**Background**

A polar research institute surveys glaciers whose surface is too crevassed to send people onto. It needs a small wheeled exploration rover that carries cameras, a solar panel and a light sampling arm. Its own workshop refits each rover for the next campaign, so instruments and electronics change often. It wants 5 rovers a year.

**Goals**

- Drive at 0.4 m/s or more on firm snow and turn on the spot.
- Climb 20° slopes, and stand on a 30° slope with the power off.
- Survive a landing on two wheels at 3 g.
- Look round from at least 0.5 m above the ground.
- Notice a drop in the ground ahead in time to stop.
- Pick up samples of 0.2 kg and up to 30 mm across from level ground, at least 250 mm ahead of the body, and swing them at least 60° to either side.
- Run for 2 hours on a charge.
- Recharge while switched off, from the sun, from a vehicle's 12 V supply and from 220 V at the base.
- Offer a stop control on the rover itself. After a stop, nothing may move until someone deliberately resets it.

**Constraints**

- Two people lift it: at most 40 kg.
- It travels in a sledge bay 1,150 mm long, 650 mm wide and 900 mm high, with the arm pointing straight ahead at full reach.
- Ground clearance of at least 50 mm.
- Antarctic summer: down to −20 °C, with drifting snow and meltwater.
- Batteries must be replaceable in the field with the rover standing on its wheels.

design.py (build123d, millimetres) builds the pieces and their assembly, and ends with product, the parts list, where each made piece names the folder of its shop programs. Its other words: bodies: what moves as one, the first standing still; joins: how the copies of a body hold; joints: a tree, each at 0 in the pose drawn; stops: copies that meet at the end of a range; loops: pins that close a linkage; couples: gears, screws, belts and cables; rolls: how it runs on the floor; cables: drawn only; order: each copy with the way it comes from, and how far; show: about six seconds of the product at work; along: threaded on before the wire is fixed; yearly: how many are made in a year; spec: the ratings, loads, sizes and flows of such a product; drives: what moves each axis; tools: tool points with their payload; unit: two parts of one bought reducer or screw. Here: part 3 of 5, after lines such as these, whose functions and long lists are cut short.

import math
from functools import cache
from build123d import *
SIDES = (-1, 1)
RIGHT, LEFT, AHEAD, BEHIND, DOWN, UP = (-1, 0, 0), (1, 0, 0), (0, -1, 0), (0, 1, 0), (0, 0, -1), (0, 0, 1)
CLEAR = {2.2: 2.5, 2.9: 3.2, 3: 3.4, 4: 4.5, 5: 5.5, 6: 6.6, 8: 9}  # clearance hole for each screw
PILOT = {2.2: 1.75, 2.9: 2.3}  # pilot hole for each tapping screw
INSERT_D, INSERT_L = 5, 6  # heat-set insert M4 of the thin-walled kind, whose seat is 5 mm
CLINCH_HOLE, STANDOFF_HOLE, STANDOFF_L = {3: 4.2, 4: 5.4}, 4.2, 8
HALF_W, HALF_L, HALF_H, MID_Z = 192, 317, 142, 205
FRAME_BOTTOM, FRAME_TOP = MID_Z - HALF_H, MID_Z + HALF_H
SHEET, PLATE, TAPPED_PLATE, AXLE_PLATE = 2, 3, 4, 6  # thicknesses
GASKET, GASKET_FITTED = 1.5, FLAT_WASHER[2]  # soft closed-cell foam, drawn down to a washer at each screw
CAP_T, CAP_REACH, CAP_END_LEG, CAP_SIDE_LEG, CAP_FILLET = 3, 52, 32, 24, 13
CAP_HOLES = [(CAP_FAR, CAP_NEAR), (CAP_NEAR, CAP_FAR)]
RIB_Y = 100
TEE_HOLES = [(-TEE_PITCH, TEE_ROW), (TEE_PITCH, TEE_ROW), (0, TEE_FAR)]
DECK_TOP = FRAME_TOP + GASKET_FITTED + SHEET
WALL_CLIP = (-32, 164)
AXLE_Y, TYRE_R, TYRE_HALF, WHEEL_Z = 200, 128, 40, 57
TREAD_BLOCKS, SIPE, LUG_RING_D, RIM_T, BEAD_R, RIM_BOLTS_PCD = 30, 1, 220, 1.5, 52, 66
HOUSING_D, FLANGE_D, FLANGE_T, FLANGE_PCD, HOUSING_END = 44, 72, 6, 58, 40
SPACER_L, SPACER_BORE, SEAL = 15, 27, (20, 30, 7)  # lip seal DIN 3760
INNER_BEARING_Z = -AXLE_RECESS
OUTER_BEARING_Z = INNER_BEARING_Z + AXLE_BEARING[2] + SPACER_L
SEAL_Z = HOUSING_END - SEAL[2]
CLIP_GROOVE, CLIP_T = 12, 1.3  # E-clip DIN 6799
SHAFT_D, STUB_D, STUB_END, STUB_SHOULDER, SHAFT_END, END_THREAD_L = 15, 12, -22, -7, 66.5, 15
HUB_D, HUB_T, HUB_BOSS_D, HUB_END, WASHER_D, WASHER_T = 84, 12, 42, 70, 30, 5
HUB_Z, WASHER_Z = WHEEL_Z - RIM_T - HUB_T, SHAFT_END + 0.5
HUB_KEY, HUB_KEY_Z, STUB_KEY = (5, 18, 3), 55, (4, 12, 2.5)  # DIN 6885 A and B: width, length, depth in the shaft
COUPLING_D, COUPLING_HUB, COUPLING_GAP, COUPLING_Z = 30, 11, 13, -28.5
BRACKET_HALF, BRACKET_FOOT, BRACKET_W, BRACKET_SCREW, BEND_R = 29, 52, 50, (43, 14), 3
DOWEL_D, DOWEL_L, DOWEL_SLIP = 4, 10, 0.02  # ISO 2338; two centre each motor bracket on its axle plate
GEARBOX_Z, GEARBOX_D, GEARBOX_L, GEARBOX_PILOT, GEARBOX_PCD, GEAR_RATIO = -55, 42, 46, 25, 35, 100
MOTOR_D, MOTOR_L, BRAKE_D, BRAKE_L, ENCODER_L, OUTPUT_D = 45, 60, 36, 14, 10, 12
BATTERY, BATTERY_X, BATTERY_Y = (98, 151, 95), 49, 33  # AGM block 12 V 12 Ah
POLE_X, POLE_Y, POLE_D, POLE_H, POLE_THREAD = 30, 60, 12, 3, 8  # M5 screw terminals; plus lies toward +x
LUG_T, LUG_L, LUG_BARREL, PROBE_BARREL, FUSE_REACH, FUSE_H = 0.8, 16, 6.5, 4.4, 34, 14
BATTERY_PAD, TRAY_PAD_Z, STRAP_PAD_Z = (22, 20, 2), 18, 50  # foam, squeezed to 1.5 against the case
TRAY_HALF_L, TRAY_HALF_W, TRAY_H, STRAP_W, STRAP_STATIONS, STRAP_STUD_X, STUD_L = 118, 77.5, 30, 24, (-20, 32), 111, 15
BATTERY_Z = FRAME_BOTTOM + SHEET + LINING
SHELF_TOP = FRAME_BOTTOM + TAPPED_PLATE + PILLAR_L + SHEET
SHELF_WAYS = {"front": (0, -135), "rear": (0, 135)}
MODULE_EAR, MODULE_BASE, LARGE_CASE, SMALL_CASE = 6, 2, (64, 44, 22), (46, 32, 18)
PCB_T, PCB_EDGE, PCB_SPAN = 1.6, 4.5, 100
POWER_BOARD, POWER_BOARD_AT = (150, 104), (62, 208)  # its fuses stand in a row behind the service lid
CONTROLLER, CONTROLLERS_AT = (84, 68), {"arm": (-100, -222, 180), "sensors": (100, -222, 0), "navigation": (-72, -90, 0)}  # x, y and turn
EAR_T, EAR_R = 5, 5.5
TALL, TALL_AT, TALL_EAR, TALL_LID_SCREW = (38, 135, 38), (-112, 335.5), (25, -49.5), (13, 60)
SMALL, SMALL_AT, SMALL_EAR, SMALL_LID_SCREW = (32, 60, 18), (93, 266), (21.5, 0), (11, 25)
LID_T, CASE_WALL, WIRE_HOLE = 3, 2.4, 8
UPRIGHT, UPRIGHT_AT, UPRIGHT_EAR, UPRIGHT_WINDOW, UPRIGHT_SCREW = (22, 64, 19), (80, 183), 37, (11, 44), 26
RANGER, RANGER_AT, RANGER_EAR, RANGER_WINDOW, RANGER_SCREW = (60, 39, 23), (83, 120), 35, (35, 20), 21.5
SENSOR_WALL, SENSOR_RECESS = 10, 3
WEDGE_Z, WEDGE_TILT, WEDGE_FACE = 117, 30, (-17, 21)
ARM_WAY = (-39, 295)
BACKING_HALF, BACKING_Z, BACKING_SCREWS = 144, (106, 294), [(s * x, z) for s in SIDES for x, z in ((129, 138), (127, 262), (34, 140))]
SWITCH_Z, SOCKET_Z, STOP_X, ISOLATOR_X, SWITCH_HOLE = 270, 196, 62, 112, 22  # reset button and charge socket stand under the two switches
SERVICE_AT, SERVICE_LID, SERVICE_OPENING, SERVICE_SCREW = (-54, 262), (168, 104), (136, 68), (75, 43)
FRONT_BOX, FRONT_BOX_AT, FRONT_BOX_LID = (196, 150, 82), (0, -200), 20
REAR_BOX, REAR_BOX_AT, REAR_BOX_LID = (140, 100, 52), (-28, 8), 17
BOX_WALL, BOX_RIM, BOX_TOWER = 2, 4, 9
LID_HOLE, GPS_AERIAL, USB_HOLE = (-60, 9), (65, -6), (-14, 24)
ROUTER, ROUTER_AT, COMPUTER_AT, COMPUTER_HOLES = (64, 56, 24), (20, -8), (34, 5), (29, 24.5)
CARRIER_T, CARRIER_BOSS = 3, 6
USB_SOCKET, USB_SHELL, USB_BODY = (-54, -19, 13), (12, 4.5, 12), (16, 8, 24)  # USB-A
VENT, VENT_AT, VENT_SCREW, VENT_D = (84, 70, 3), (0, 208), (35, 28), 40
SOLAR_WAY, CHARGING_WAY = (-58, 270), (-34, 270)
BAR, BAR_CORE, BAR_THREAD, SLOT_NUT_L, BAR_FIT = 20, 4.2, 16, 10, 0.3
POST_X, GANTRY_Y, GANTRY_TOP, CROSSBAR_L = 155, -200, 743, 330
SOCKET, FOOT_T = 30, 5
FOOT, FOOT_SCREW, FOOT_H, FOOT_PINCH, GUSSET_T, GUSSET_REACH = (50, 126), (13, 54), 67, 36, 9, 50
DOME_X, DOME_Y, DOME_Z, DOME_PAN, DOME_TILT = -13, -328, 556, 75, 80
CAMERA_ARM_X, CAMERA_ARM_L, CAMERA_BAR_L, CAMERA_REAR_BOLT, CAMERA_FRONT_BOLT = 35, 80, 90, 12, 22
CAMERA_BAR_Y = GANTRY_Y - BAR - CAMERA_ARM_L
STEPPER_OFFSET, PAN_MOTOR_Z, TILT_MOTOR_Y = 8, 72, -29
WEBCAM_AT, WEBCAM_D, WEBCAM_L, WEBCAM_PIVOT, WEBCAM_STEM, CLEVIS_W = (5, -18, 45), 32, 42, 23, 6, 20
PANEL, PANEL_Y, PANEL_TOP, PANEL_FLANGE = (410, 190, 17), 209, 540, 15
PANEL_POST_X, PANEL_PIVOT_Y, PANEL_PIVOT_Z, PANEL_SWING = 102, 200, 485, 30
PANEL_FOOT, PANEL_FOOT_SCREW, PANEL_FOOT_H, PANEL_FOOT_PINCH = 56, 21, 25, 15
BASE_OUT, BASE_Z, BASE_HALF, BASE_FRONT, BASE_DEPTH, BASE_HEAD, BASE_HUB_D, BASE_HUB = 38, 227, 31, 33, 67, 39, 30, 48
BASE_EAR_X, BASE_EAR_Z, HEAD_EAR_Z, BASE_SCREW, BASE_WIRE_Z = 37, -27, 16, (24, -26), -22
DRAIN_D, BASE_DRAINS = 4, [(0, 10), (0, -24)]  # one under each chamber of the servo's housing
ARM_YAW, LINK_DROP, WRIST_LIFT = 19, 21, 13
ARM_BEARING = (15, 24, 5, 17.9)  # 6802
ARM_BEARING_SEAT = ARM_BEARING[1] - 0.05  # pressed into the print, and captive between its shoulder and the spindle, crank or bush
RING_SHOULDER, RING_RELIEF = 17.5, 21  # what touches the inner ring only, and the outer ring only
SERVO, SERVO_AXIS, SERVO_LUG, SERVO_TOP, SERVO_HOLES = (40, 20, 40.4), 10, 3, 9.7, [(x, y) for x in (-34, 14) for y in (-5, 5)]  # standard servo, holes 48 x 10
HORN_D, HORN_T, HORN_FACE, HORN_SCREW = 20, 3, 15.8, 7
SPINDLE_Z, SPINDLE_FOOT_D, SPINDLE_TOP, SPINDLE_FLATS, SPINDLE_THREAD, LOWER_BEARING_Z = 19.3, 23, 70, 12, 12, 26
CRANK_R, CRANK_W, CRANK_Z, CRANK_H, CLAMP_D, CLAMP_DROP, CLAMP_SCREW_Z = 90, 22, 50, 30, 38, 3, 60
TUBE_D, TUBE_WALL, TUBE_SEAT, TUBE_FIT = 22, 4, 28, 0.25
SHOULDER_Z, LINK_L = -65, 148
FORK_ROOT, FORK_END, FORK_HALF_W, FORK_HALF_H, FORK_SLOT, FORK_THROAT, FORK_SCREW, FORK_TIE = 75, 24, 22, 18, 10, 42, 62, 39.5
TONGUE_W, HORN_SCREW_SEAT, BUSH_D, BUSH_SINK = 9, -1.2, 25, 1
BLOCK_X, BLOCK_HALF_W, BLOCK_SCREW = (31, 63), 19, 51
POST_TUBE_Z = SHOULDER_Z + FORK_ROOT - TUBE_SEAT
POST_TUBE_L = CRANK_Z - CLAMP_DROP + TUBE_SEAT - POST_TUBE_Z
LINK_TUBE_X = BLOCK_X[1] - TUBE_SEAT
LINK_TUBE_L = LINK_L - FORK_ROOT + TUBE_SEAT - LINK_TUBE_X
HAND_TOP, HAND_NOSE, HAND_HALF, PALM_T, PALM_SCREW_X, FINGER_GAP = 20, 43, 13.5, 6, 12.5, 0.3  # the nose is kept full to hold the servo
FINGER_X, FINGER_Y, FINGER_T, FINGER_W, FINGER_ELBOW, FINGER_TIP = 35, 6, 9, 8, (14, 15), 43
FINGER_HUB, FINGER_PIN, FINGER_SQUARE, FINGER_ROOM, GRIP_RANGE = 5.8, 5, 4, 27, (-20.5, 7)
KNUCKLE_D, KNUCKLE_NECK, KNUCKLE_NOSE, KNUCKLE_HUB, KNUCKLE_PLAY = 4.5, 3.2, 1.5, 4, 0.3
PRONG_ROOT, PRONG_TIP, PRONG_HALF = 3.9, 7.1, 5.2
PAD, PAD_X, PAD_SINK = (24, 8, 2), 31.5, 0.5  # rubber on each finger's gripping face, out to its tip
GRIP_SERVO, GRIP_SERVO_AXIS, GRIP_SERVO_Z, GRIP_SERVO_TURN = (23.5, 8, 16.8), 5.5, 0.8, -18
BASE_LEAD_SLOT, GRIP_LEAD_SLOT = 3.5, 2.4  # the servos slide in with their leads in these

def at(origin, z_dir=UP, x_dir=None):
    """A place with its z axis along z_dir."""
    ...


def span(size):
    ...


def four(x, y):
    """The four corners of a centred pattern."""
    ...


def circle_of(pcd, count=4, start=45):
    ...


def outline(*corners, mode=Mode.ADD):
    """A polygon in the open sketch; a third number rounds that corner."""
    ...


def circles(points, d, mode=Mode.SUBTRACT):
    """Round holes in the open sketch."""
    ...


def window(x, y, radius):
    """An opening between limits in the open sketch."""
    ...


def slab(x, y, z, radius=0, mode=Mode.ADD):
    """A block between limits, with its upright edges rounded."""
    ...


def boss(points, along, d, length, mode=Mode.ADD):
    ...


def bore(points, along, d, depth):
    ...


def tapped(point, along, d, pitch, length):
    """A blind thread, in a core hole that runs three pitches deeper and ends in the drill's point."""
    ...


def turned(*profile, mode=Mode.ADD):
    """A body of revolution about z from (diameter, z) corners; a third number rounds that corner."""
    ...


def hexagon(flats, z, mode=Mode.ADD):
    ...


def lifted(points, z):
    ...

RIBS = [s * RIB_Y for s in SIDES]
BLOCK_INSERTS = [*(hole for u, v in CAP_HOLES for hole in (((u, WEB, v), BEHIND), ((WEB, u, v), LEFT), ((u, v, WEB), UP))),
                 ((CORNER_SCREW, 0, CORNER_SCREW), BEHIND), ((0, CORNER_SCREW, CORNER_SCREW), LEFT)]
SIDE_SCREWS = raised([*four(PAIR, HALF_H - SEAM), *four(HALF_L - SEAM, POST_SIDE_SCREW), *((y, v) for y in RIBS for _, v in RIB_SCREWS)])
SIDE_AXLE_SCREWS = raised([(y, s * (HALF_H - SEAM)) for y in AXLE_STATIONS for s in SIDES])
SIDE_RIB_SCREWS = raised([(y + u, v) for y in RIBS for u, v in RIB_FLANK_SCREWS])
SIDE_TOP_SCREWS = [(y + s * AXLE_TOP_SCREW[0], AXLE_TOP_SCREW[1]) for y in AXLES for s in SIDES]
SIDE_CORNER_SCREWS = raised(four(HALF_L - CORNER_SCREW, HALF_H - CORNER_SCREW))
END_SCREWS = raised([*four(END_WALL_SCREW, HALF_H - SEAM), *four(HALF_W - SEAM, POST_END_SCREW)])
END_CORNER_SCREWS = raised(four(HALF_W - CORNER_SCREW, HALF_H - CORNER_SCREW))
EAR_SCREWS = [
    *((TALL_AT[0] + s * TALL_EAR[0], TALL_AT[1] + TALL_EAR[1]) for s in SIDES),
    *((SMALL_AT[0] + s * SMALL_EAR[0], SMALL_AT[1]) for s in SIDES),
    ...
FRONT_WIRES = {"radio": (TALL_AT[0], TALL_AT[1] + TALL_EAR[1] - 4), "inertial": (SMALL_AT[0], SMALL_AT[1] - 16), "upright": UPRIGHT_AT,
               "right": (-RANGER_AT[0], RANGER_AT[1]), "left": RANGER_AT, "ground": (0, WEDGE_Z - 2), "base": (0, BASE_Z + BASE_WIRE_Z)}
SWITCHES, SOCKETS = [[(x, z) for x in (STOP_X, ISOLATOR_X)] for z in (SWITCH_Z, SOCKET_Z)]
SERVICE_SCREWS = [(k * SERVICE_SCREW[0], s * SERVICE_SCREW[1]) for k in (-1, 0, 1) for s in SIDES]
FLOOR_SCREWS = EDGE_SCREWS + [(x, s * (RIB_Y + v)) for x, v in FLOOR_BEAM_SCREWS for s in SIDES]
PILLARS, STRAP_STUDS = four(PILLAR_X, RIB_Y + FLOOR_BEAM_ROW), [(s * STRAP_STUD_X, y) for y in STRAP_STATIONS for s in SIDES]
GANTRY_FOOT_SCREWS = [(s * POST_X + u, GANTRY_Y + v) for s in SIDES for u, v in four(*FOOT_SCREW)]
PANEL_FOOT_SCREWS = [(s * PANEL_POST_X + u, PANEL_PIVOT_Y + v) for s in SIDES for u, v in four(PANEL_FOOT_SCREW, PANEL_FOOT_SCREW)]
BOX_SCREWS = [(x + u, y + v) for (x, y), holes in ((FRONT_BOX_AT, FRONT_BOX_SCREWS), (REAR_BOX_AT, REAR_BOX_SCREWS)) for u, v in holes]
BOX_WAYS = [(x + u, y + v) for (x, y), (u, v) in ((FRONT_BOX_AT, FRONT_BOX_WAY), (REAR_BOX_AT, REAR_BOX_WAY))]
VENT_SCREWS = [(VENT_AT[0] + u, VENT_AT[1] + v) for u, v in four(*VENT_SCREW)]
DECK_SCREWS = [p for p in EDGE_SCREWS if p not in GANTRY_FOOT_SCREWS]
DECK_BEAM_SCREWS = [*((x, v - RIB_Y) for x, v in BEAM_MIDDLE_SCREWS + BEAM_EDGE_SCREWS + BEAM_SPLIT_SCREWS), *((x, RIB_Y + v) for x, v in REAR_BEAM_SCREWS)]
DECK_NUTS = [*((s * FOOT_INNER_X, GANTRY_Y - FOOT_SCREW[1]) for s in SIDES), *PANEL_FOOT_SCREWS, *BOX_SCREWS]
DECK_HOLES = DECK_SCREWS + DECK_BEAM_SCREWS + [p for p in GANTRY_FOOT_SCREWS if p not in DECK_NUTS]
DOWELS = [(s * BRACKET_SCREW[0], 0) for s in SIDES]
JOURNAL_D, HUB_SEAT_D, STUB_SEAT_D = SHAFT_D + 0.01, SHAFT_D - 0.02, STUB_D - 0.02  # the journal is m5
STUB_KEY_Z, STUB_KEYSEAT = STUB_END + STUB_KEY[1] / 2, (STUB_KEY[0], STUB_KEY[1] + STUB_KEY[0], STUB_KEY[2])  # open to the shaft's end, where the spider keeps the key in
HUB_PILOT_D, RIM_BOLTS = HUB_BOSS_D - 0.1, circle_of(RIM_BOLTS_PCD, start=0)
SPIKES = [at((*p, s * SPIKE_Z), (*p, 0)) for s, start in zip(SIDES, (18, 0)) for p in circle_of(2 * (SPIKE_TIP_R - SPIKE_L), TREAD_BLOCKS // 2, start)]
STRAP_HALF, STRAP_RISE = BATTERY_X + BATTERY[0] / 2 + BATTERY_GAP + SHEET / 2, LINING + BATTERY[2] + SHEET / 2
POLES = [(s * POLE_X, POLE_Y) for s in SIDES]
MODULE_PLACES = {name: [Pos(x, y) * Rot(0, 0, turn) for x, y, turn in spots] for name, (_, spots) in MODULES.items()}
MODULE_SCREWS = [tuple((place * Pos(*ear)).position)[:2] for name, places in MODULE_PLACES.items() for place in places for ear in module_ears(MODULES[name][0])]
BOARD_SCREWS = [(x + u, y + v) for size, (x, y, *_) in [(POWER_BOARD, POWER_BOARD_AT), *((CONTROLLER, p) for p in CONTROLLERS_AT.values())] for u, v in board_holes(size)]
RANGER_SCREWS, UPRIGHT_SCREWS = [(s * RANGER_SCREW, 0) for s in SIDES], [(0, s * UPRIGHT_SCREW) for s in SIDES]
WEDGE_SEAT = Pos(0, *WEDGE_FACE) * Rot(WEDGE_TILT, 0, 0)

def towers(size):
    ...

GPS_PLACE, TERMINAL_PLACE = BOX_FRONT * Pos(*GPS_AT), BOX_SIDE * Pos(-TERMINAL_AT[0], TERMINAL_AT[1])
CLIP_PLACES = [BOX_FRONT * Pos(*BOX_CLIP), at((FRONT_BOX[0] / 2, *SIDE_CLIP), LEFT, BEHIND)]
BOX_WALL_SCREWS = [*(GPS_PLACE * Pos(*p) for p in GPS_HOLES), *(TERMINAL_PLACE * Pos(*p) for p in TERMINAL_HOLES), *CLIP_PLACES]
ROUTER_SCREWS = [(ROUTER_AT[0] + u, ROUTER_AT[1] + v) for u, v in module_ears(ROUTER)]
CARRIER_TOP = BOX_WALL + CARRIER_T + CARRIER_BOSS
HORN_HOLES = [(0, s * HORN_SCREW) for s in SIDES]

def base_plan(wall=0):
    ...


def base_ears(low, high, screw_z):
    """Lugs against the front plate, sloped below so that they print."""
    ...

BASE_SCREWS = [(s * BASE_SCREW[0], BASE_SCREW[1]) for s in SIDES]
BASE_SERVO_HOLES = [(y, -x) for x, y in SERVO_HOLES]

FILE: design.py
@cache
def make_base_housing():
    floor = 3 - BASE_DEPTH
    servo = (-SERVO_AXIS - 0.3, SERVO[0] - SERVO_AXIS + 0.3)
    with BuildPart() as part:
        with BuildSketch():
            base_plan()
        extrude(amount=-BASE_DEPTH)
        base_ears(-48, 0, BASE_EAR_Z)
        with BuildSketch():
            base_plan(3)
            circles(BASE_SCREWS, 11)
            for y in ((servo[0] - 7.5, servo[0]), (servo[1], BASE_OUT)):
                outline((-BASE_HALF, y[0]), (BASE_HALF, y[0]), (BASE_HALF, y[1]), (-BASE_HALF, y[1]), mode=Mode.SUBTRACT)
        extrude(amount=floor, mode=Mode.SUBTRACT)
        bore(lifted(BASE_SCREWS + BASE_SERVO_HOLES, 0), DOWN, PILOT[2.9], 12)
        bore([(0, BASE_OUT, BASE_WIRE_Z)], AHEAD, WIRE_HOLE - 1, 10)
        slab(span(BASE_LEAD_SLOT), (servo[1], BASE_OUT), (BASE_WIRE_Z, 0), mode=Mode.SUBTRACT)
        bore(lifted(BASE_DRAINS, floor), DOWN, DRAIN_D, BASE_DEPTH + floor)
    return part.part


HEAD_SCREW_Z = 6
UPPER_BEARING_Z = BASE_HUB - ARM_BEARING[2]


@cache
def make_base_head():
    seat = ARM_BEARING_SEAT
    with BuildPart() as part:
        with BuildSketch():
            base_plan()
        extrude(amount=BASE_HEAD)
        chamfer(part.edges().group_by(Axis.Z)[-1], 1.5)
        base_ears(0, 31, HEAD_EAR_Z)
        boss([(0, 0, BASE_HEAD)], UP, BASE_HUB_D, BASE_HUB - BASE_HEAD)
        with BuildSketch(Plane.XZ.offset(-BASE_OUT)):
            outline((-11, 0), (11, 0), (11, 13.5), (0, 24.5), (-11, 13.5))
        extrude(amount=BASE_OUT + 18.5, mode=Mode.SUBTRACT)
        lower = LOWER_BEARING_Z + ARM_BEARING[2]
        turned((0, 0), (seat + 1.5, 0), (seat + 1.5, LOWER_BEARING_Z - 1), (seat, LOWER_BEARING_Z), (seat, lower), (RING_RELIEF, lower), (RING_RELIEF, UPPER_BEARING_Z),
               (seat, UPPER_BEARING_Z), (seat, BASE_HUB - 0.4), (seat + 0.8, BASE_HUB), (0, BASE_HUB), mode=Mode.SUBTRACT)
        bore(lifted(BASE_SCREWS, 0), UP, CLEAR[2.9], HEAD_SCREW_Z)
        for x, y in BASE_SCREWS:
            slab((x - 3.5, x + 3.5), (-BASE_FRONT - 4, y + 3.5), (HEAD_SCREW_Z, BASE_HEAD), 3, Mode.SUBTRACT)
    return part.part


SPINDLE_D, DOG_D, DOG_DEPTH = ARM_BEARING[0] - 0.01, 5.6, 3.5


@cache
def make_base_spindle():
    foot = LOWER_BEARING_Z - 1
    with BuildPart() as part:
        turned((0, SPINDLE_Z), (SPINDLE_FOOT_D - 1, SPINDLE_Z), (SPINDLE_FOOT_D, SPINDLE_Z + 0.5), (SPINDLE_FOOT_D, foot), (RING_SHOULDER, foot), (RING_SHOULDER, LOWER_BEARING_Z),
               (SPINDLE_D, LOWER_BEARING_Z), (SPINDLE_D, SPINDLE_TOP - 0.8), (SPINDLE_D - 1.6, SPINDLE_TOP), (0, SPINDLE_TOP))
        for s in SIDES:
            slab(span(20), sorted((s * SPINDLE_FLATS / 2, s * 10)), (CRANK_Z + 2, SPINDLE_TOP), mode=Mode.SUBTRACT)
        bore(lifted(HORN_HOLES, SPINDLE_Z), UP, DOG_D, DOG_DEPTH)
        tapped((0, 0, SPINDLE_TOP), DOWN, 4, 0.7, SPINDLE_THREAD)
    return part.part


SLEEVE_BORE, SLEEVE_L = ARM_BEARING[0] + 0.1, UPPER_BEARING_Z - LOWER_BEARING_Z - ARM_BEARING[2]


@cache
def make_spindle_sleeve():
    with BuildPart() as part:
        turned((SLEEVE_BORE, 0), (RING_SHOULDER, 0), (RING_SHOULDER, SLEEVE_L), (SLEEVE_BORE + 0.6, SLEEVE_L), (SLEEVE_BORE, SLEEVE_L - 0.3))
    return part.part


def tube_socket(mouth, along):
    """A blind seat for the arm's tube, with a lead-in."""
    d = TUBE_D + TUBE_FIT
    with BuildPart() as tool:
        turned((0, 0), (d + 1.6, 0), (d, 0.8), (d, TUBE_SEAT), (0, TUBE_SEAT))
    add(at(mouth, along) * tool.part, mode=Mode.SUBTRACT)


CRANK_SCREW_Z = CRANK_Z + CRANK_H - 4.5


@cache
def make_crank():
    top = CRANK_Z + CRANK_H
    with BuildPart() as part:
        with BuildSketch(Plane.XY.offset(CRANK_Z)):
            outline((-CRANK_W / 2 - 2, -CRANK_W / 2, 8), (CRANK_R, -CRANK_W / 2), (CRANK_R, CRANK_W / 2), (-CRANK_W / 2 - 2, CRANK_W / 2, 8))
        extrude(amount=CRANK_H)
        boss([(CRANK_R, 0, CRANK_Z - CLAMP_DROP)], UP, CLAMP_D, CRANK_H + CLAMP_DROP)
        chamfer(part.edges().group_by(Axis.Z)[-1], 1.2)
        boss([(0, 0, BASE_HUB)], UP, RING_SHOULDER, CRANK_Z - BASE_HUB)
        bore([(0, 0, BASE_HUB)], UP, ARM_BEARING[0] + 0.2, CRANK_Z + 2.5 - BASE_HUB)
        with BuildSketch(Plane.XY.offset(BASE_HUB)):
            Circle(ARM_BEARING[0] / 2 + 0.1)
            Rectangle(20, SPINDLE_FLATS + 0.15, mode=Mode.INTERSECT)
        extrude(amount=SPINDLE_TOP + 0.5 - BASE_HUB, mode=Mode.SUBTRACT)
        bore([(0, 0, top)], DOWN, CLEAR[4], CRANK_H)
        bore([(0, 0, CRANK_SCREW_Z)], UP, 8, CRANK_H)
        tube_socket((CRANK_R, 0, CRANK_Z - CLAMP_DROP), UP)
        bore([(CRANK_R, 0, CLAMP_SCREW_Z)], LEFT, CLEAR[4], CLAMP_D)
        slab((CRANK_R + CLAMP_D / 2 - 1, CRANK_R + CLAMP_D), span(9), (CLAMP_SCREW_Z - 4.5, CLAMP_SCREW_Z + 4.5), mode=Mode.SUBTRACT)
    return part.part


# Each tube: length, and its M4 threads as (station, the side that they open to)
TUBES = {
    "Post tube": (POST_TUBE_L, [(SHOULDER_Z + FORK_SCREW - POST_TUBE_Z, RIGHT), (CLAMP_SCREW_Z - POST_TUBE_Z, LEFT)]),
    "Link tube": (LINK_TUBE_L, [(BLOCK_SCREW - LINK_TUBE_X, LEFT), *((LINK_L - FORK_SCREW - LINK_TUBE_X, way) for way in (LEFT, RIGHT))]),
}


def arm_tube(name):
    length, holes = TUBES[name]
    with BuildPart() as part:
        with BuildSketch():
            Circle(TUBE_D / 2)
            Circle(TUBE_D / 2 - TUBE_WALL, mode=Mode.SUBTRACT)
        extrude(amount=length)
        for z, way in holes:
            bore([(0, 0, z)], way, 4, TUBE_D)
    return part.part


@cache
def make_post_tube():
    return arm_tube("Post tube")


@cache
def make_link_tube():
    return arm_tube("Link tube")


FORK_FILLET = 4


@cache
def make_fork():
    """The pivot is its origin; the servo sits on the -y cheek and the bearing in the +y cheek."""
    with BuildPart() as part:
        with BuildSketch(Plane.XZ):
            outline((-FORK_ROOT, -FORK_HALF_H), (FORK_END, -FORK_HALF_H, 14), (FORK_END, FORK_HALF_H, 14), (-FORK_ROOT, FORK_HALF_H))
        extrude(amount=FORK_HALF_W, both=True)
        fillet([e for s in (0, -1) for e in part.faces().sort_by(Axis.Y)[s].edges() if e.center().X > 1 - FORK_ROOT], FORK_FILLET)
        slab((-FORK_THROAT, FORK_END), span(2 * FORK_SLOT), span(2 * FORK_HALF_H), mode=Mode.SUBTRACT)
        slab((SERVO_AXIS - SERVO[0] - 0.3, SERVO_AXIS + 0.3), (-FORK_HALF_W, -FORK_SLOT), span(SERVO[1] + 0.6), mode=Mode.SUBTRACT)
        bore([(x, -FORK_HALF_W, z) for x, z in SERVO_HOLES], BEHIND, PILOT[2.9], FORK_HALF_W - FORK_SLOT)
        bore([(0, FORK_HALF_W, 0)], AHEAD, ARM_BEARING_SEAT, ARM_BEARING[2])
        bore([(0, FORK_HALF_W, 0)], AHEAD, RING_RELIEF, FORK_HALF_W)
        tube_socket((-FORK_ROOT, 0, 0), LEFT)
        bore([(-FORK_SCREW, 0, -FORK_HALF_H)], UP, CLEAR[4], 2 * FORK_HALF_H)
    return part.part


BUSH_Y, PIVOT_INSERT_DEPTH = TONGUE_W - BUSH_SINK, INSERT_L + 3


def tongue_seats():
    """The horn's recess and screw holes on one side of a tongue; the bush's recess and insert on the other."""
    horn = HORN_FACE - FORK_HALF_W
    bore([(0, horn, 0)], AHEAD, HORN_D + 0.4, TONGUE_W)
    bore([(0, horn, z) for _, z in HORN_HOLES], BEHIND, CLEAR[3], 2 * TONGUE_W)
    bore([(0, HORN_SCREW_SEAT, z) for _, z in HORN_HOLES], BEHIND, 6, 2 * TONGUE_W)
    bore([(0, BUSH_Y, 0)], BEHIND, ARM_BEARING[0] + 0.2, BUSH_SINK)
    bore([(0, BUSH_Y, 0)], AHEAD, INSERT_D, PIVOT_INSERT_DEPTH)


@cache
def make_arm_link():
    with BuildPart() as part:
        with BuildSketch(Plane.YZ.offset(BLOCK_X[0])):
            RectangleRounded(2 * BLOCK_HALF_W, 2 * FORK_HALF_H, 9)
        extrude(amount=BLOCK_X[1] - BLOCK_X[0])
        chamfer(part.edges().group_by(Axis.X)[-1], 2)
        with BuildSketch(Plane.XZ):
            Circle(FORK_HALF_H)
            outline((0, -FORK_HALF_H), (BLOCK_X[0], -FORK_HALF_H), (BLOCK_X[0], FORK_HALF_H), (0, FORK_HALF_H))
        extrude(amount=TONGUE_W, both=True)
        tongue_seats()
        tube_socket((BLOCK_X[1], 0, 0), RIGHT)
        bore([(BLOCK_SCREW, 0, 0)], DOWN, CLEAR[4], FORK_HALF_H)
    return part.part


BUSH_SHOULDER_Y, BUSH_HEAD_Y, BUSH_SCREW_Y, BUSH_FACE, BUSH_RECESS = FORK_HALF_W + 0.4, FORK_HALF_W + 0.8, FORK_HALF_W + 1, FORK_HALF_W + 4, 10


@cache
def make_pivot_bush():
    """Along z, measured from the middle of the fork; it floats in its bearing, so that the cheeks put no thrust on the servo."""
    journal, face = SPINDLE_D, BUSH_FACE
    with BuildPart() as part:
        turned((CLEAR[4], BUSH_Y), (journal - 1, BUSH_Y), (journal, BUSH_Y + 0.5), (journal, BUSH_SHOULDER_Y), (RING_SHOULDER, BUSH_SHOULDER_Y), (RING_SHOULDER, BUSH_HEAD_Y),
               (BUSH_D, BUSH_HEAD_Y), (BUSH_D, face - 1), (BUSH_D - 2, face), (BUSH_RECESS, face), (BUSH_RECESS, BUSH_SCREW_Y), (CLEAR[4], BUSH_SCREW_Y))
    return part.part


PALM_Z = -FINGER_T - FINGER_GAP
GRIP_SERVO_PLACE = Pos(FINGER_X, -FINGER_Y, GRIP_SERVO_Z) * Rot(0, 0, GRIP_SERVO_TURN) * Rot(180, 0, 0)
PALM_SCREWS, PALM_SINK = [(PALM_SCREW_X, 3), (FINGER_X, FINGER_Y)], 3
HAND_WIRE_X, HAND_WIRE_Z = 18, 13.5


def hand_plan(start):
    half = [(start, TONGUE_W), (FORK_END + 2, TONGUE_W), (FINGER_X - 3, HAND_HALF), (HAND_NOSE, HAND_HALF, 3)]
    outline(*half, *[(x, -y, *r) for x, y, *r in half[::-1]])


@cache
def make_hand():
    length, width, height = GRIP_SERVO
    with BuildPart() as part:
        with BuildSketch(Plane.XZ):
            Circle(FORK_HALF_H)
            outline((0, FORK_HALF_H), (16, HAND_TOP + 1, 30), (HAND_NOSE, HAND_TOP, 5), (HAND_NOSE, FINGER_GAP), (FINGER_ROOM, FINGER_GAP), (FINGER_ROOM, PALM_Z), (0, PALM_Z))
            outline((PALM_SCREW_X - 4, PALM_Z), (HAND_NOSE, PALM_Z), (HAND_NOSE, -HAND_TOP), (PALM_SCREW_X - 4, -HAND_TOP), mode=Mode.SUBTRACT)
        extrude(amount=HAND_HALF, both=True)
        with BuildSketch():
            hand_plan(-FORK_HALF_H - 1)
        extrude(amount=HAND_TOP + 2, both=True, mode=Mode.INTERSECT)
        with BuildSketch(Plane.YZ):
            RectangleRounded(2 * HAND_HALF, 2 * HAND_TOP + 2.4, 4)
        extrude(amount=HAND_NOSE + 1, both=True, mode=Mode.INTERSECT)
        tongue_seats()
        with BuildSketch(Plane(GRIP_SERVO_PLACE).offset(-height)), Locations((GRIP_SERVO_AXIS - length / 2, 0)):
            Rectangle(length + 0.4, width + 0.4)
        extrude(amount=2 * height, mode=Mode.SUBTRACT)
        with BuildSketch(Plane(GRIP_SERVO_PLACE).offset(GRIP_SERVO_Z - HAND_WIRE_Z)), Locations((GRIP_SERVO_AXIS - length, 0)):
            Rectangle(2 * GRIP_LEAD_SLOT, GRIP_LEAD_SLOT)
        extrude(amount=2 * height, mode=Mode.SUBTRACT)
        bore([(*PALM_SCREWS[0], PALM_Z)], UP, PILOT[2.2], 9)
        bore([(*PALM_SCREWS[1], FINGER_GAP)], UP, PILOT[2.2], 9)
        bore([(HAND_WIRE_X + 1, 0, HAND_WIRE_Z)], RIGHT, 4, 2 * FORK_HALF_H + 1)
    return part.part


@cache
def make_palm_plate():
    with BuildPart() as part:
        with BuildSketch(Plane.XY.offset(PALM_Z)):
            hand_plan(PALM_SCREW_X - 3.7)
        extrude(amount=-PALM_T)
        chamfer(part.edges().group_by(Axis.Z)[0].filter_by(lambda e: e.center().X > PALM_SCREW_X), 1.5)
        boss([(FINGER_X, FINGER_Y, PALM_Z)], UP, FINGER_PIN, FINGER_T + 2 * FINGER_GAP)
        boss([(FINGER_X, -FINGER_Y, PALM_Z)], UP, FINGER_PIN, 3)
        with BuildSketch(Plane(GRIP_SERVO_PLACE)), Locations((-13.5, 0)):
            Rectangle(7, GRIP_SERVO[1] - 1)
        extrude(amount=GRIP_SERVO_Z - PALM_Z)
        bore(lifted(PALM_SCREWS, PALM_Z - PALM_T), UP, CLEAR[2.2], 20)
        bore(lifted(PALM_SCREWS, PALM_Z - PALM_T), UP, 4.6, PALM_SINK)
    return part.part


# A knuckle on the driven finger runs in a slot of the idle one; it lies on the line between their pivots at half stroke
KNUCKLE_TURN = 90 + sum(GRIP_RANGE) / 2
PAD_FLOOR = FINGER_ELBOW[1] - FINGER_W / 2 + PAD_SINK


def slot_turn(opening=0):
    """The direction of the idle finger's slot when the driven finger has opened so far."""
    turn = math.radians(KNUCKLE_TURN - opening)
    return math.degrees(math.atan2(math.sin(turn) - 2, math.cos(turn)))


def finger(side):
    """It turns about its origin, and side is the way in which it opens."""
    (x, y), half = FINGER_ELBOW, FINGER_W / 2
    with BuildPart() as part:
        with BuildSketch():
            outline(*[(u, side * v, *r) for u, v, *r in ((4, -1), (x + 1.7, y - half, 4), (FINGER_TIP, y - half), (FINGER_TIP, y + half, 3.5), (x - 1.7, y + half, 9), (-2, 4))])
        extrude(amount=-FINGER_T)
        chamfer(part.edges().group_by(Axis.Z)[-1], 1)
        slab([PAD_X + u for u in span(PAD[0] + 0.4)], sorted((side * (y - FINGER_W), side * PAD_FLOOR)), (-FINGER_T, 0), mode=Mode.SUBTRACT)
    return part.part


@cache
def make_driven_finger():
    toward = Plane.XY.rotated((0, 0, KNUCKLE_TURN))
    with BuildPart() as part:
        add(finger(-1))
        with BuildSketch(toward):
            Circle(FINGER_HUB)
            window((KNUCKLE_HUB / 2, FINGER_HUB), span(2 * FINGER_HUB), 0)
            Circle(KNUCKLE_HUB)
            outline((0, -KNUCKLE_NECK / 2), (FINGER_Y, -KNUCKLE_NECK / 2), (FINGER_Y, KNUCKLE_NECK / 2), (0, KNUCKLE_NECK / 2))
            circles([(FINGER_Y, 0)], KNUCKLE_D, Mode.ADD)
            window((FINGER_Y + KNUCKLE_NOSE, 2 * FINGER_Y), span(KNUCKLE_D), 0)
        extrude(amount=-FINGER_T)
        with BuildSketch(toward):
            Rectangle(FINGER_SQUARE + 0.2, FINGER_SQUARE + 0.2, rotation=45)
        extrude(amount=-4.5, mode=Mode.SUBTRACT)
        bore([(0, 0, -FINGER_T)], UP, FINGER_PIN + 0.3, 3)
    return part.part


@cache
def make_idle_finger():
    slot = (KNUCKLE_D + KNUCKLE_PLAY) / 2
    half = [(0, FINGER_HUB), (PRONG_TIP, PRONG_HALF, 1.5), (PRONG_TIP, slot, 0.3), (PRONG_ROOT, slot, 0.6)]
    with BuildPart() as part:
        add(finger(1))
        with BuildSketch(Plane.XY.rotated((0, 0, slot_turn()))):
            Circle(FINGER_HUB)
            window((0, FINGER_HUB), span(2 * FINGER_HUB), 0)
            outline(*half, *[(u, -v, *r) for u, v, *r in half[::-1]])
        extrude(amount=-FINGER_T)
        bore([(0, 0, 0)], DOWN, FINGER_PIN + 0.3, FINGER_T)
    return part.part


@cache
def make_finger_pad():
    with BuildPart() as part:
        slab(span(PAD[0]), span(PAD[1]), (0, PAD[2]), 1)
    return part.part


@cache
def make_grip_servo():
    length, width, height = GRIP_SERVO
    with BuildPart() as part:
        slab((GRIP_SERVO_AXIS - length, GRIP_SERVO_AXIS), span(width), (-height, 0), 1)
        bore([(0, 0, 0)], DOWN, 4.06, 5)
    return part.part


@cache
def make_grip_horn():
    with BuildPart() as part:
        boss([(0, 0, -4.9)], UP, 4, 5.2)
        slab(span(FINGER_SQUARE), span(FINGER_SQUARE), (0.3, 5))
    return part.part


# ---------------------------------------------------------------- Standard parts

HEADS = {  # diameter and height of the head for each thread
    "ISO7045": {3: (5.6, 2.4), 4: (8, 3.1), 5: (9.5, 3.7)},
    "TAPPING": {2.2: (4.2, 1.8), 2.9: (5.5, 2.4)},
    "ISO7380": {4: (7.6, 2.2), 5: (9.5, 2.75)},
    "ISO4762": {3: (5.5, 3), 4: (7, 4), 5: (8.5, 5)},
    "ISO4017": {8: (13, 5.3)},
    "ISO10642": {6: (13.4, 3.7)},
}

@cache
def make_screw(name):
    """A screw by its standard name; it bears on z = 0."""
    standard, size = name.split()
    d, length = map(float, size.lstrip("M").split("x"))
    head, height = HEADS.get(standard, {}).get(d, (d, 0))
    tip = [(0, -length), (0.2 * d, -length), (d, 0.8 * d - length)] if standard == "TAPPING" else [(0, -length), (d - 0.9, -length), (d, 0.45 - length)]
    with BuildPart() as part:
        if standard == "ISO4026":
            turned(*tip, (d, 0), (0, 0))
        elif standard == "ISO10642":
            turned(*tip, (d, -height), (head, 0), (0, 0))
        elif standard == "ISO4017":
            turned(*tip, (d, 0), (0, 0))
            hexagon(head, (0, height))
        elif standard == "ISO4762":
            turned(*tip, (d, 0), (head, 0), (head, 0.9 * height), (0.9 * head, height), (0, height))
        else:
            turned(*tip, (d, 0), (head, 0), (head, height * (0.15 if standard == "ISO7380" else 0.45)), (0.55 * head, height), (0, height))
        top = 0 if standard in ("ISO4026", "ISO10642") else height
        if standard in ("ISO7045", "TAPPING"):
            for a, b in ((0.5 * head, 0.2 * d), (0.2 * d, 0.5 * head)):
                slab(span(a), span(b), (0.45 * height, height), mode=Mode.SUBTRACT)
        elif standard != "ISO4017":
            hexagon(d * (0.75 if standard == "ISO4762" else 0.55), (top - 0.4 * d, top), Mode.SUBTRACT)
    return part.part


@cache
def make_lock_nut(d):
    flats, hex_h, height = {3: (5.5, 2.4, 4), 4: (7, 3.2, 5), 5: (8, 4.7, 6.2)}[d]
    with BuildPart() as part:
        hexagon(flats, (0, hex_h))
        boss([(0, 0, hex_h)], UP, flats - 0.5, height - hex_h)
        bore([(0, 0, 0)], UP, d, height)
    return part.part


@cache
def make_ring(bore_d, outside, z0, z1):
    """An insert, standoff, washer or bearing ring."""
    with BuildPart() as part:
        turned((bore_d, z0), (outside, z0), (outside, z1), (bore_d, z1))
    return part.part


def make_inner_ring(bearing):
    return make_ring(bearing[0], bearing[3], 0, bearing[2])


def make_outer_ring(bearing):
    return make_ring(bearing[3] + 0.1, bearing[1], 0, bearing[2])


@cache
def make_clinch_nut(d):
    body, height = {3: (6.3, 1.5), 4: (7.9, 2)}[d]
    with BuildPart() as part:
        turned((d, -0.9), (CLINCH_HOLE[d], -0.9), (CLINCH_HOLE[d], 0), (body, 0), (body, height), (d, height))
    return part.part


@cache
def make_strap_stud():
    with BuildPart() as part:
        turned((0, 0), (5, 0), (5, STUD_L - 0.6), (3.8, STUD_L), (0, STUD_L))
    return part.part


def make_washer(size):
    return make_ring(*size[:2], 0, size[2])


@cache
def make_dowel():
    with BuildPart() as part:
        turned((0, 0), (DOWEL_D - 0.8, 0), (DOWEL_D, 0.4), (DOWEL_D, DOWEL_L - 0.4), (DOWEL_D - 0.8, DOWEL_L), (0, DOWEL_L))
    return part.part


@cache
def make_shaft_clip():
    with BuildPart() as part:
        with BuildSketch():
            Circle(11.5)
            Circle(CLIP_GROOVE / 2, mode=Mode.SUBTRACT)
            outline((0, -5.2), (12, -5.2), (12, 5.2), (0, 5.2), mode=Mode.SUBTRACT)
        extrude(amount=CLIP_T)
    return part.part


@cache
def make_key(key, round_ends):
    width, length, _ = key
    with BuildPart() as part:
        with BuildSketch():
            (SlotOverall if round_ends else Rectangle)(length, width)
        extrude(amount=width)
    return part.part


# ---------------------------------------------------------------- Where each copy stands

def on(frame, points, z=0):
    return [frame * Pos(u, v, z) for u, v in points]


def under(frame, points, z=0):
    """Places that face the other way from the frame."""
    return [frame * at((u, v, z), DOWN, RIGHT) for u, v in points]


def each(frames, *places):
    return [frame * place for frame in frames for place in places]


def squared(origin, y_dir, z_dir):
    return at(origin, z_dir, Vector(y_dir).cross(Vector(z_dir)))


WORLD = Pos()
FRONT, REAR = at((0, -HALF_L, 0), AHEAD, LEFT), at((0, HALF_L, 0), BEHIND, RIGHT)
FACE = FRONT * Pos(0, 0, SHEET)
WALLS = [at((s * HALF_W, 0, 0), (s, 0, 0), (0, s, 0)) for s in SIDES]
FLOOR, DECK, SHELF = Pos(0, 0, FRAME_BOTTOM - PLATE), Pos(0, 0, DECK_TOP), Pos(0, 0, SHELF_TOP)
PACK = Pos(0, BATTERY_Y, FRAME_BOTTOM)
STRAPS = on(WORLD, [(0, y) for y in STRAP_STATIONS], FRAME_BOTTOM + SHEET)
BATTERIES = on(WORLD, [(s * BATTERY_X, BATTERY_Y) for s in SIDES], BATTERY_Z)
MINUS, PLUS = (each(BATTERIES, Pos(*pole, BATTERY[2] + POLE_H)) for pole in POLES)
SERVICE = REAR * Pos(*SERVICE_AT, SHEET)
CORNERS = [(x, y, z) for z in SIDES for x in SIDES for y in SIDES]
CORNER_AT = {c: (c[0] * HALF_W, c[1] * HALF_L, MID_Z + c[2] * HALF_H) for c in CORNERS}
CAPS = [squared(CORNER_AT[x, y, z], (0, -y, 0), (0, 0, -z) if x * y * z < 0 else (-x, 0, 0)) for x, y, z in CORNERS]
BLOCKS = [squared(CORNER_AT[x, y, z], (0, -y, 0) if x * y * z < 0 else (-x, 0, 0), (0, 0, -z)) for x, y, z in CORNERS]
SIDE_RAILS = [squared((x * HALF_W, 0, MID_Z + z * HALF_H), (0, 0, -z), (-x, 0, 0)) for z in SIDES for x in SIDES]
TEES = each(SIDE_RAILS, *[Pos(y, 0, 0) for y in RIBS])
WHEELS = {"front left": (1, -1), "rear left": (1, 1), "front right": (-1, -1), "rear right": (-1, 1)}
AXLE = [at((x * HALF_W, y * AXLE_Y, TYRE_R), (x, 0, 0), (0, x, 0)) for x, y in WHEELS.values()]
RIMS = [axle * Pos(0, 0, WHEEL_Z) * Rot(0, 0, 45 + 45 * x) for axle, (x, _) in zip(AXLE, WHEELS.values())]
MOTOR_Z = GEARBOX_Z - GEARBOX_L
SET_SCREW_L = 8
RADIO, INERTIAL, UPRIGHT_PLACE, WEDGE = FACE * Pos(*TALL_AT), FACE * Pos(*SMALL_AT), FACE * Pos(*UPRIGHT_AT), FACE * Pos(0, WEDGE_Z)
RANGERS = [*(FACE * Pos(s * RANGER_AT[0], RANGER_AT[1]) for s in SIDES), WEDGE * WEDGE_SEAT]
FRONT_BOX_PLACE, REAR_BOX_PLACE = DECK * Pos(*FRONT_BOX_AT), DECK * Pos(*REAR_BOX_AT)
FRONT_LID, REAR_LID = FRONT_BOX_PLACE * Pos(0, 0, FRONT_BOX[2]), REAR_BOX_PLACE * Pos(0, 0, REAR_BOX[2])
BOARD_Z = STANDOFF_L - SHEET
BOARDS = {name: SHELF * Pos(x, y, BOARD_Z) * Rot(0, 0, turn) for name, (x, y, turn) in {"power": (*POWER_BOARD_AT, 0), **CONTROLLERS_AT}.items()}
USB_ENTRY = REAR_BOX_PLACE * at((-REAR_BOX[0] / 2, *USB_HOLE), RIGHT)
COMPUTER = REAR_BOX_PLACE * Pos(*COMPUTER_AT, CARRIER_TOP)
GANTRY_FEET = [DECK * Pos(s * POST_X, GANTRY_Y) * Rot(0, 0, 90 - 90 * s) for s in SIDES]
PANEL_FEET = [DECK * Pos(s * PANEL_POST_X, PANEL_PIVOT_Y) * Rot(0, 0, 90) for s in SIDES]
PANEL_HEADS = [Pos(s * PANEL_POST_X, PANEL_PIVOT_Y, PANEL_PIVOT_Z) for s in SIDES]
PANEL_PLACE = Pos(0, PANEL_Y, PANEL_TOP - PANEL[2])
BAR_Z = GANTRY_TOP - BAR / 2
BAR_CORNERS = [at((DOME_X + s * (CAMERA_ARM_X + BAR / 2), GANTRY_Y - BAR / 2, BAR_Z), (0, 0, -s), (s, 0, 0)) for s in SIDES]
BAR_ENDS = [Pos(POST_X, GANTRY_Y, GANTRY_TOP), *(at((DOME_X + s * CAMERA_ARM_X, CAMERA_BAR_Y - BAR / 2, BAR_Z), AHEAD) for s in SIDES)]
WEBCAM_MOUNT = Pos(-POST_X, GANTRY_Y, GANTRY_TOP)
WEBCAM = WEBCAM_MOUNT * at(WEBCAM_AT, AHEAD, LEFT)
DOME = Pos(DOME_X, DOME_Y, DOME_Z)
YOKE = DOME * Rot(0, 0, DOME_PAN - 90)
BALL = YOKE * Rot(0, DOME_TILT, 0)
STEPPERS = [DOME * at((0, 0, PAN_MOTOR_Z), DOWN, LEFT), BALL * at((0, TILT_MOTOR_Y, 0), AHEAD, LEFT)]
BASE = Pos(0, -HALF_L - SHEET - BASE_OUT, BASE_Z)
CRANK = BASE * Rot(0, 0, -90 - ARM_YAW)
SHOULDER = CRANK * Pos(CRANK_R, 0, SHOULDER_Z)
LINK = SHOULDER * Rot(0, LINK_DROP, 0)
FORKS = [SHOULDER * Rot(0, 90, 0), LINK * Pos(LINK_L, 0, 0)]
HAND = FORKS[1] * Rot(0, -WRIST_LIFT, 0)
TONGUES = [LINK, HAND]
SERVO_SEAT = at((0, -FORK_HALF_W, 0), BEHIND, LEFT)
FORK_BEARING = at((0, FORK_HALF_W - ARM_BEARING[2], 0), BEHIND)
BASE_BEARINGS = [Pos(0, 0, z) for z in (LOWER_BEARING_Z, UPPER_BEARING_Z)]
FINGERS = [HAND * Pos(FINGER_X, s * FINGER_Y, 0) for s in SIDES]
PIGTAIL_Y = -175
PLUGS = {  # diameter, length, where the cable enters, and the way that it points
    "Network socket": (20, 46, (127, PIGTAIL_Y, 629), (-0.2, 0, -1)),
    "Audio socket": (11, 32, (130, PIGTAIL_Y, 692), (-0.5, 0, 1)),
    "Camera socket": (11, 38, (108, PIGTAIL_Y, 631), (-0.8, 0, -0.6)),
    "Camera plug": (10, 38, (47.2, PIGTAIL_Y, 585.4), (0.8, 0, 0.6)),
    "Solar plug": (15, 46, (-28, 270, 416), (0.5, -0.35, 0.8)),
    "Charging plug": (12, 36, (116, 250, DECK_TOP + 6), LEFT),
}

AT = {
    "Floor": [FLOOR],
    "Side rail": SIDE_RAILS,
    "End rail": [squared((0, y * HALF_L, MID_Z + z * HALF_H), (0, 0, -z), (0, -y, 0)) for z in SIDES for y in SIDES],
    "Corner post": [squared((x * HALF_W, y * HALF_L, MID_Z), (-x, 0, 0), (0, -y, 0)) for x, y in four(1, 1)],
    "Corner block": BLOCKS,
    "Block insert": each(BLOCKS, *[at(mouth, -Vector(along)) for mouth, along in BLOCK_INSERTS]),
    "Navy corner cap": CAPS[:4] + CAPS[6:],
    "Blue corner cap": CAPS[4:6],
    "Cap screw": each(CAPS, *[p for u, v in CAP_HOLES for p in (at((u, -CAP_T, v), AHEAD), at((-CAP_T, u, v), RIGHT), at((u, v, -CAP_T), DOWN))]),
    "Navy edge bracket": TEES[:4] + TEES[6:],
    "Blue edge bracket": TEES[4:6],
    "Edge bracket screw": each(TEES, *[p for u, v in TEE_HOLES for p in (at((u, v, -CAP_T), DOWN), at((u, -CAP_T, v), AHEAD))]),
    "Rib": each(WALLS, *[Pos(y, MID_Z, -TAPPED_PLATE) for y in RIBS]),
    "Floor beam": [Pos(0, s * RIB_Y, FRAME_BOTTOM) * Rot(0, 0, 90 - 90 * s) for s in SIDES],
    "Deck beam": [Pos(0, -RIB_Y, FRAME_TOP - TAPPED_PLATE)],
    "Rear beam": [Pos(0, RIB_Y, FRAME_TOP - TAPPED_PLATE)],
    "Floor screw": under(FLOOR, FLOOR_SCREWS),
    "Side plate": WALLS,
    "Front plate": [FRONT],
    "Rear plate": [REAR],
    "Backing plate": [FRONT * Pos(0, 0, -TAPPED_PLATE)],
    "Side screw": [p for wall in WALLS for p in on(wall, SIDE_SCREWS, SHEET)],
    "Axle plate screw": [p for wall in WALLS for p in on(wall, SIDE_AXLE_SCREWS, SHEET)],
    "Axle plate nut": [p for wall in WALLS for p in under(wall, SIDE_AXLE_SCREWS, -AXLE_PLATE)],
    "Black side screw": [p for wall in WALLS for p in on(wall, SIDE_RIB_SCREWS + SIDE_TOP_SCREWS + SIDE_CORNER_SCREWS, SHEET)],
    "End screw": on(FRONT, END_SCREWS + BACKING_SCREWS, SHEET) + on(REAR, END_SCREWS, SHEET),
    "Black end screw": on(FRONT, END_CORNER_SCREWS, SHEET) + on(REAR, END_CORNER_SCREWS, SHEET),
    "Deck gasket": [Pos(0, 0, FRAME_TOP)],
    "Deck spacer": on(WORLD, DECK_HOLES, FRAME_TOP),
    "Front deck": [DECK * Pos(0, 0, -SHEET)],
    "Rear deck": [DECK * Pos(0, 0, -SHEET)],
    "Deck nut": under(DECK, DECK_NUTS, -SHEET),
    "Deck screw": on(DECK, DECK_SCREWS),
    "Beam screw": on(DECK, DECK_BEAM_SCREWS),
    "Vent cover": on(DECK, [VENT_AT]),
    "Vent gasket": on(DECK, [VENT_AT]),
    "Vent membrane": on(DECK, [VENT_AT], GASKET_FITTED),
    "Vent nut": under(DECK, VENT_SCREWS, -SHEET),
    "Vent screw": on(DECK, VENT_SCREWS, VENT[2]),

    "Axle plate": AXLE,
    "Dowel": [p for axle in AXLE for p in under(axle, DOWELS)],
    "Axle housing": AXLE,
    "Flange screw": [p for axle in AXLE for p in on(axle, circle_of(FLANGE_PCD), SHEET + FLANGE_T)],
    "Axle bearing outer ring": each(AXLE, Pos(0, 0, INNER_BEARING_Z), Pos(0, 0, OUTER_BEARING_Z)),
    "Axle bearing inner ring": each(AXLE, Pos(0, 0, INNER_BEARING_Z), Pos(0, 0, OUTER_BEARING_Z)),
    "Bearing spacer": each(AXLE, Pos(0, 0, OUTER_BEARING_Z - SPACER_L)),
    "Shaft seal": each(AXLE, Pos(0, 0, SEAL_Z)),
    "Wheel shaft": AXLE,
    "Shaft clip": each(AXLE, Pos(0, 0, INNER_BEARING_Z - CLIP_T)),
    "Hub key": each(AXLE, at((SHAFT_D / 2 - HUB_KEY[2], 0, HUB_KEY_Z), LEFT, UP)),
    "Coupling key": each(AXLE, at((STUB_D / 2 - STUB_KEY[2], 0, STUB_KEY_Z), LEFT, UP)),
    "Shaft coupling": each(AXLE, Pos(0, 0, COUPLING_Z) * Rot(180, 0, 0)),
    "Coupling spider": each(AXLE, Pos(0, 0, COUPLING_Z)),
    "Motor coupling": each(AXLE, Pos(0, 0, COUPLING_Z)),
    "Coupling screw": each(AXLE, *[at((0, d / 2 + SET_SCREW_L, COUPLING_Z + s * (COUPLING_GAP + COUPLING_HUB) / 2), BEHIND) for s, d in ((1, STUB_SEAT_D), (-1, OUTPUT_D))]),
    "Motor bracket": AXLE,
    "Motor bracket screw": [p for axle in AXLE for p in under(axle, four(*BRACKET_SCREW), -AXLE_PLATE - PLATE)],
    "Gearbox": each(AXLE, Pos(0, 0, GEARBOX_Z)),
    "Gearbox output": each(AXLE, Pos(0, 0, GEARBOX_Z)),
    "Gearbox screw": [p for axle in AXLE for p in on(axle, circle_of(GEARBOX_PCD), GEARBOX_Z + PLATE)],
    "Motor stator": each(AXLE, Pos(0, 0, MOTOR_Z)),
    "Motor rotor": each(AXLE, Pos(0, 0, MOTOR_Z)),
    "Wheel brake": each(AXLE, Pos(0, 0, MOTOR_Z - MOTOR_L)),
    "Wheel encoder": each(AXLE, Pos(0, 0, MOTOR_Z - MOTOR_L - BRAKE_L)),
    "Hub": AXLE,
    "End washer": each(AXLE, Pos(0, 0, WASHER_Z)),
    "Hub screw": each(AXLE, Pos(0, 0, WASHER_Z + WASHER_T - 0.1)),
    "Rim": RIMS,
    "Tyre": RIMS,
    "Inner tube": RIMS,
    "Tyre spike": each(RIMS, *SPIKES),
    "Rim bolt": [p for axle in AXLE for p in on(axle, RIM_BOLTS, WHEEL_Z + RIM_T)],

    "Battery tray": [PACK * Rot(0, 0, 90)],
    "Battery lining": [PACK * Pos(0, 0, SHEET)],
    "Battery pad": each([PACK], *[at((x, y, TRAY_PAD_Z), (0, -y, 0), LEFT) for x, y in four(BATTERY_X, TRAY_HALF_W - SHEET / 2)])
    + each(STRAPS, *[at((s * (STRAP_HALF - SHEET / 2), 0, STRAP_PAD_Z), (-s, 0, 0), BEHIND) for s in SIDES]),
    "Battery": BATTERIES,
    "Battery fuse": PLUS,
    "Battery lug": each(MINUS, Rot(0, 0, -90)),
    "Battery probe": each(MINUS, Pos(0, 0, LUG_T) * Rot(0, 0, -135)),
    "Terminal screw": [pole * Pos(0, 0, 2 * LUG_T) for poles in zip(MINUS, PLUS) for pole in poles],
    "Battery strap": STRAPS,
    "Strap stud": on(FLOOR, STRAP_STUDS),
    "Strap nut": on(WORLD, STRAP_STUDS, FRAME_BOTTOM + 2 * SHEET),
    "Shelf pillar": on(WORLD, PILLARS, FRAME_BOTTOM + TAPPED_PLATE),
    "Pillar screw": under(FLOOR, PILLARS),
    "Shelf": [SHELF],
    "Shelf screw": on(SHELF, PILLARS),
    "Shelf grommet": on(SHELF, SHELF_WAYS.values()),
    "Standoff": on(SHELF, BOARD_SCREWS, -SHEET),
    "Power board": [BOARDS["power"]],
    "Controller board": [BOARDS[name] for name in CONTROLLERS_AT],
    "Board screw": on(SHELF, BOARD_SCREWS, BOARD_Z + PCB_T),
    **{name: each([SHELF], *places) for name, places in MODULE_PLACES.items()},
    "Module nut": under(SHELF, MODULE_SCREWS, -SHEET),
    "Module screw": on(SHELF, MODULE_SCREWS, MODULE_BASE),
    "Switch guard": [REAR * Pos((STOP_X + ISOLATOR_X) / 2, SWITCH_Z, SHEET) * Rot(0, 0, 90)],
    "Stop button": on(REAR, SWITCHES[:1], 2 * SHEET),
    "Isolator": on(REAR, SWITCHES[1:], 2 * SHEET),
    "Reset button": on(REAR, SOCKETS[:1], SHEET),
    "Charge socket": on(REAR, SOCKETS[1:], SHEET),
    "Inlet cap": on(REAR, SOCKETS[1:], SHEET),
    "Switch nut": under(REAR, SWITCHES + SOCKETS),
    "Service nut": under(SERVICE, SERVICE_SCREWS, -SHEET),
    "Service gasket": under(SERVICE, [(0, 0)], GASKET_FITTED),
    "Service spacer": on(SERVICE, SERVICE_SCREWS),
    "Service lid": [SERVICE * Pos(0, 0, GASKET_FITTED)],
    "Service screw": on(SERVICE, SERVICE_SCREWS, GASKET_FITTED + SHEET),
    "Cable clip": [*(p for wall in WALLS for p in under(wall, [WALL_CLIP])), *(p for place in CLIP_PLACES for p in under(FRONT_BOX_PLACE * place, [(0, 0)], -BOX_WALL))],
    "Clip screw": each(WALLS, Pos(*WALL_CLIP, SHEET)),
    "Wire bush": under(FRONT, FRONT_WIRES.values(), -TAPPED_PLATE),
    "Box bush": on(DECK, BOX_WAYS, BOX_WALL),
    "Loom grommet": on(FACE, [ARM_WAY]),
    "Lead grommet": on(DECK, [SOLAR_WAY]) + on(FRONT_LID, [LID_HOLE], FRONT_BOX_LID),
    "Lead gland": on(DECK, [CHARGING_WAY]),
    "Lead gland nut": under(DECK, [CHARGING_WAY], -SHEET),
    "USB grommet": [USB_ENTRY],

    "Radio housing": [RADIO],
    "Radio receiver": [RADIO * Pos(0, -8, CASE_WALL)],
    "Radio lid": [RADIO * Pos(0, 0, TALL[2])],
    "Radio lid screw": on(RADIO, four(*TALL_LID_SCREW), TALL[2] + LID_T),
    "Inertial housing": [INERTIAL],
    "Inertial sensor": [INERTIAL * Pos(0, 5, CASE_WALL)],
    "Inertial lid": [INERTIAL * Pos(0, 0, SMALL[2])],
    "Inertial lid screw": on(INERTIAL, four(*SMALL_LID_SCREW), SMALL[2] + LID_T),
    "Ranger housing": RANGERS,
    "Range finder": each(RANGERS, Pos(0, 0, RANGER[2] - SENSOR_WALL)),
    "Upright housing": [UPRIGHT_PLACE],
    "Infrared sensor": [UPRIGHT_PLACE * Pos(0, 0, UPRIGHT[2] - SENSOR_WALL)],
    "Sensor screw": [*(p for place in RANGERS for p in under(place, RANGER_SCREWS, RANGER[2] - SENSOR_WALL - 2)), *under(UPRIGHT_PLACE, UPRIGHT_SCREWS, UPRIGHT[2] - SENSOR_WALL - 2)],
    "Sensor wedge": [WEDGE],
    "Wedge insert": on(RANGERS[2], [(s * RANGER_EAR, 0) for s in SIDES]),
    "Wedge screw": on(RANGERS[2], [(s * RANGER_EAR, 0) for s in SIDES], EAR_T),
    "Ear screw": on(FACE, EAR_SCREWS, EAR_T),

    "Front box": [FRONT_BOX_PLACE],
    "Front box lid": [FRONT_LID],
    "Rear box": [REAR_BOX_PLACE],
    "Rear box lid": [REAR_LID],
    "Front lid seal": [FRONT_LID],
    "Rear lid seal": [REAR_LID],
    "Router carrier": [FRONT_BOX_PLACE * Pos(0, 0, BOX_WALL)],
    "Computer carrier": [REAR_BOX_PLACE * Pos(0, 0, BOX_WALL)],
    "Box screw": on(DECK, BOX_SCREWS, BOX_WALL + CARRIER_T),
    "Box lid screw": on(FRONT_LID, towers(FRONT_BOX), 4) + on(REAR_LID, towers(REAR_BOX), 4),
    "Box wall screw": each([FRONT_BOX_PLACE], *BOX_WALL_SCREWS),
    "Router": [FRONT_BOX_PLACE * Pos(*ROUTER_AT, CARRIER_TOP)],
    "Router screw": on(FRONT_BOX_PLACE, ROUTER_SCREWS, CARRIER_TOP + MODULE_BASE),
    "GPS receiver": [FRONT_BOX_PLACE * GPS_PLACE * Pos(0, 0, -BOX_WALL)],
    "Terminal block": [FRONT_BOX_PLACE * TERMINAL_PLACE * Pos(0, 0, -BOX_WALL)],
    "GPS aerial": on(FRONT_LID, [GPS_AERIAL], FRONT_BOX_LID),
    "Aerial nut": under(FRONT_LID, [GPS_AERIAL], FRONT_BOX_LID - BOX_WALL),
    "Computer": [COMPUTER],
    "Computer screw": on(COMPUTER, four(*COMPUTER_HOLES), PCB_T),
    "USB plug": [COMPUTER * at(USB_SOCKET, RIGHT, BEHIND)],

    "Gantry foot": GANTRY_FEET,
    "Panel foot": PANEL_FEET,
    "Foot screw": on(DECK, GANTRY_FOOT_SCREWS + PANEL_FOOT_SCREWS, FOOT_T),
    "Gantry post": each(GANTRY_FEET, Pos(0, 0, FOOT_T)),
    "Panel post": each(PANEL_FEET, Pos(0, 0, FOOT_T)),
    "Post nut": each(GANTRY_FEET, at((BAR / 2, 0, FOOT_PINCH), LEFT, BEHIND)) + each(PANEL_FEET, at((BAR / 2, 0, PANEL_FOOT_PINCH), LEFT, BEHIND)),
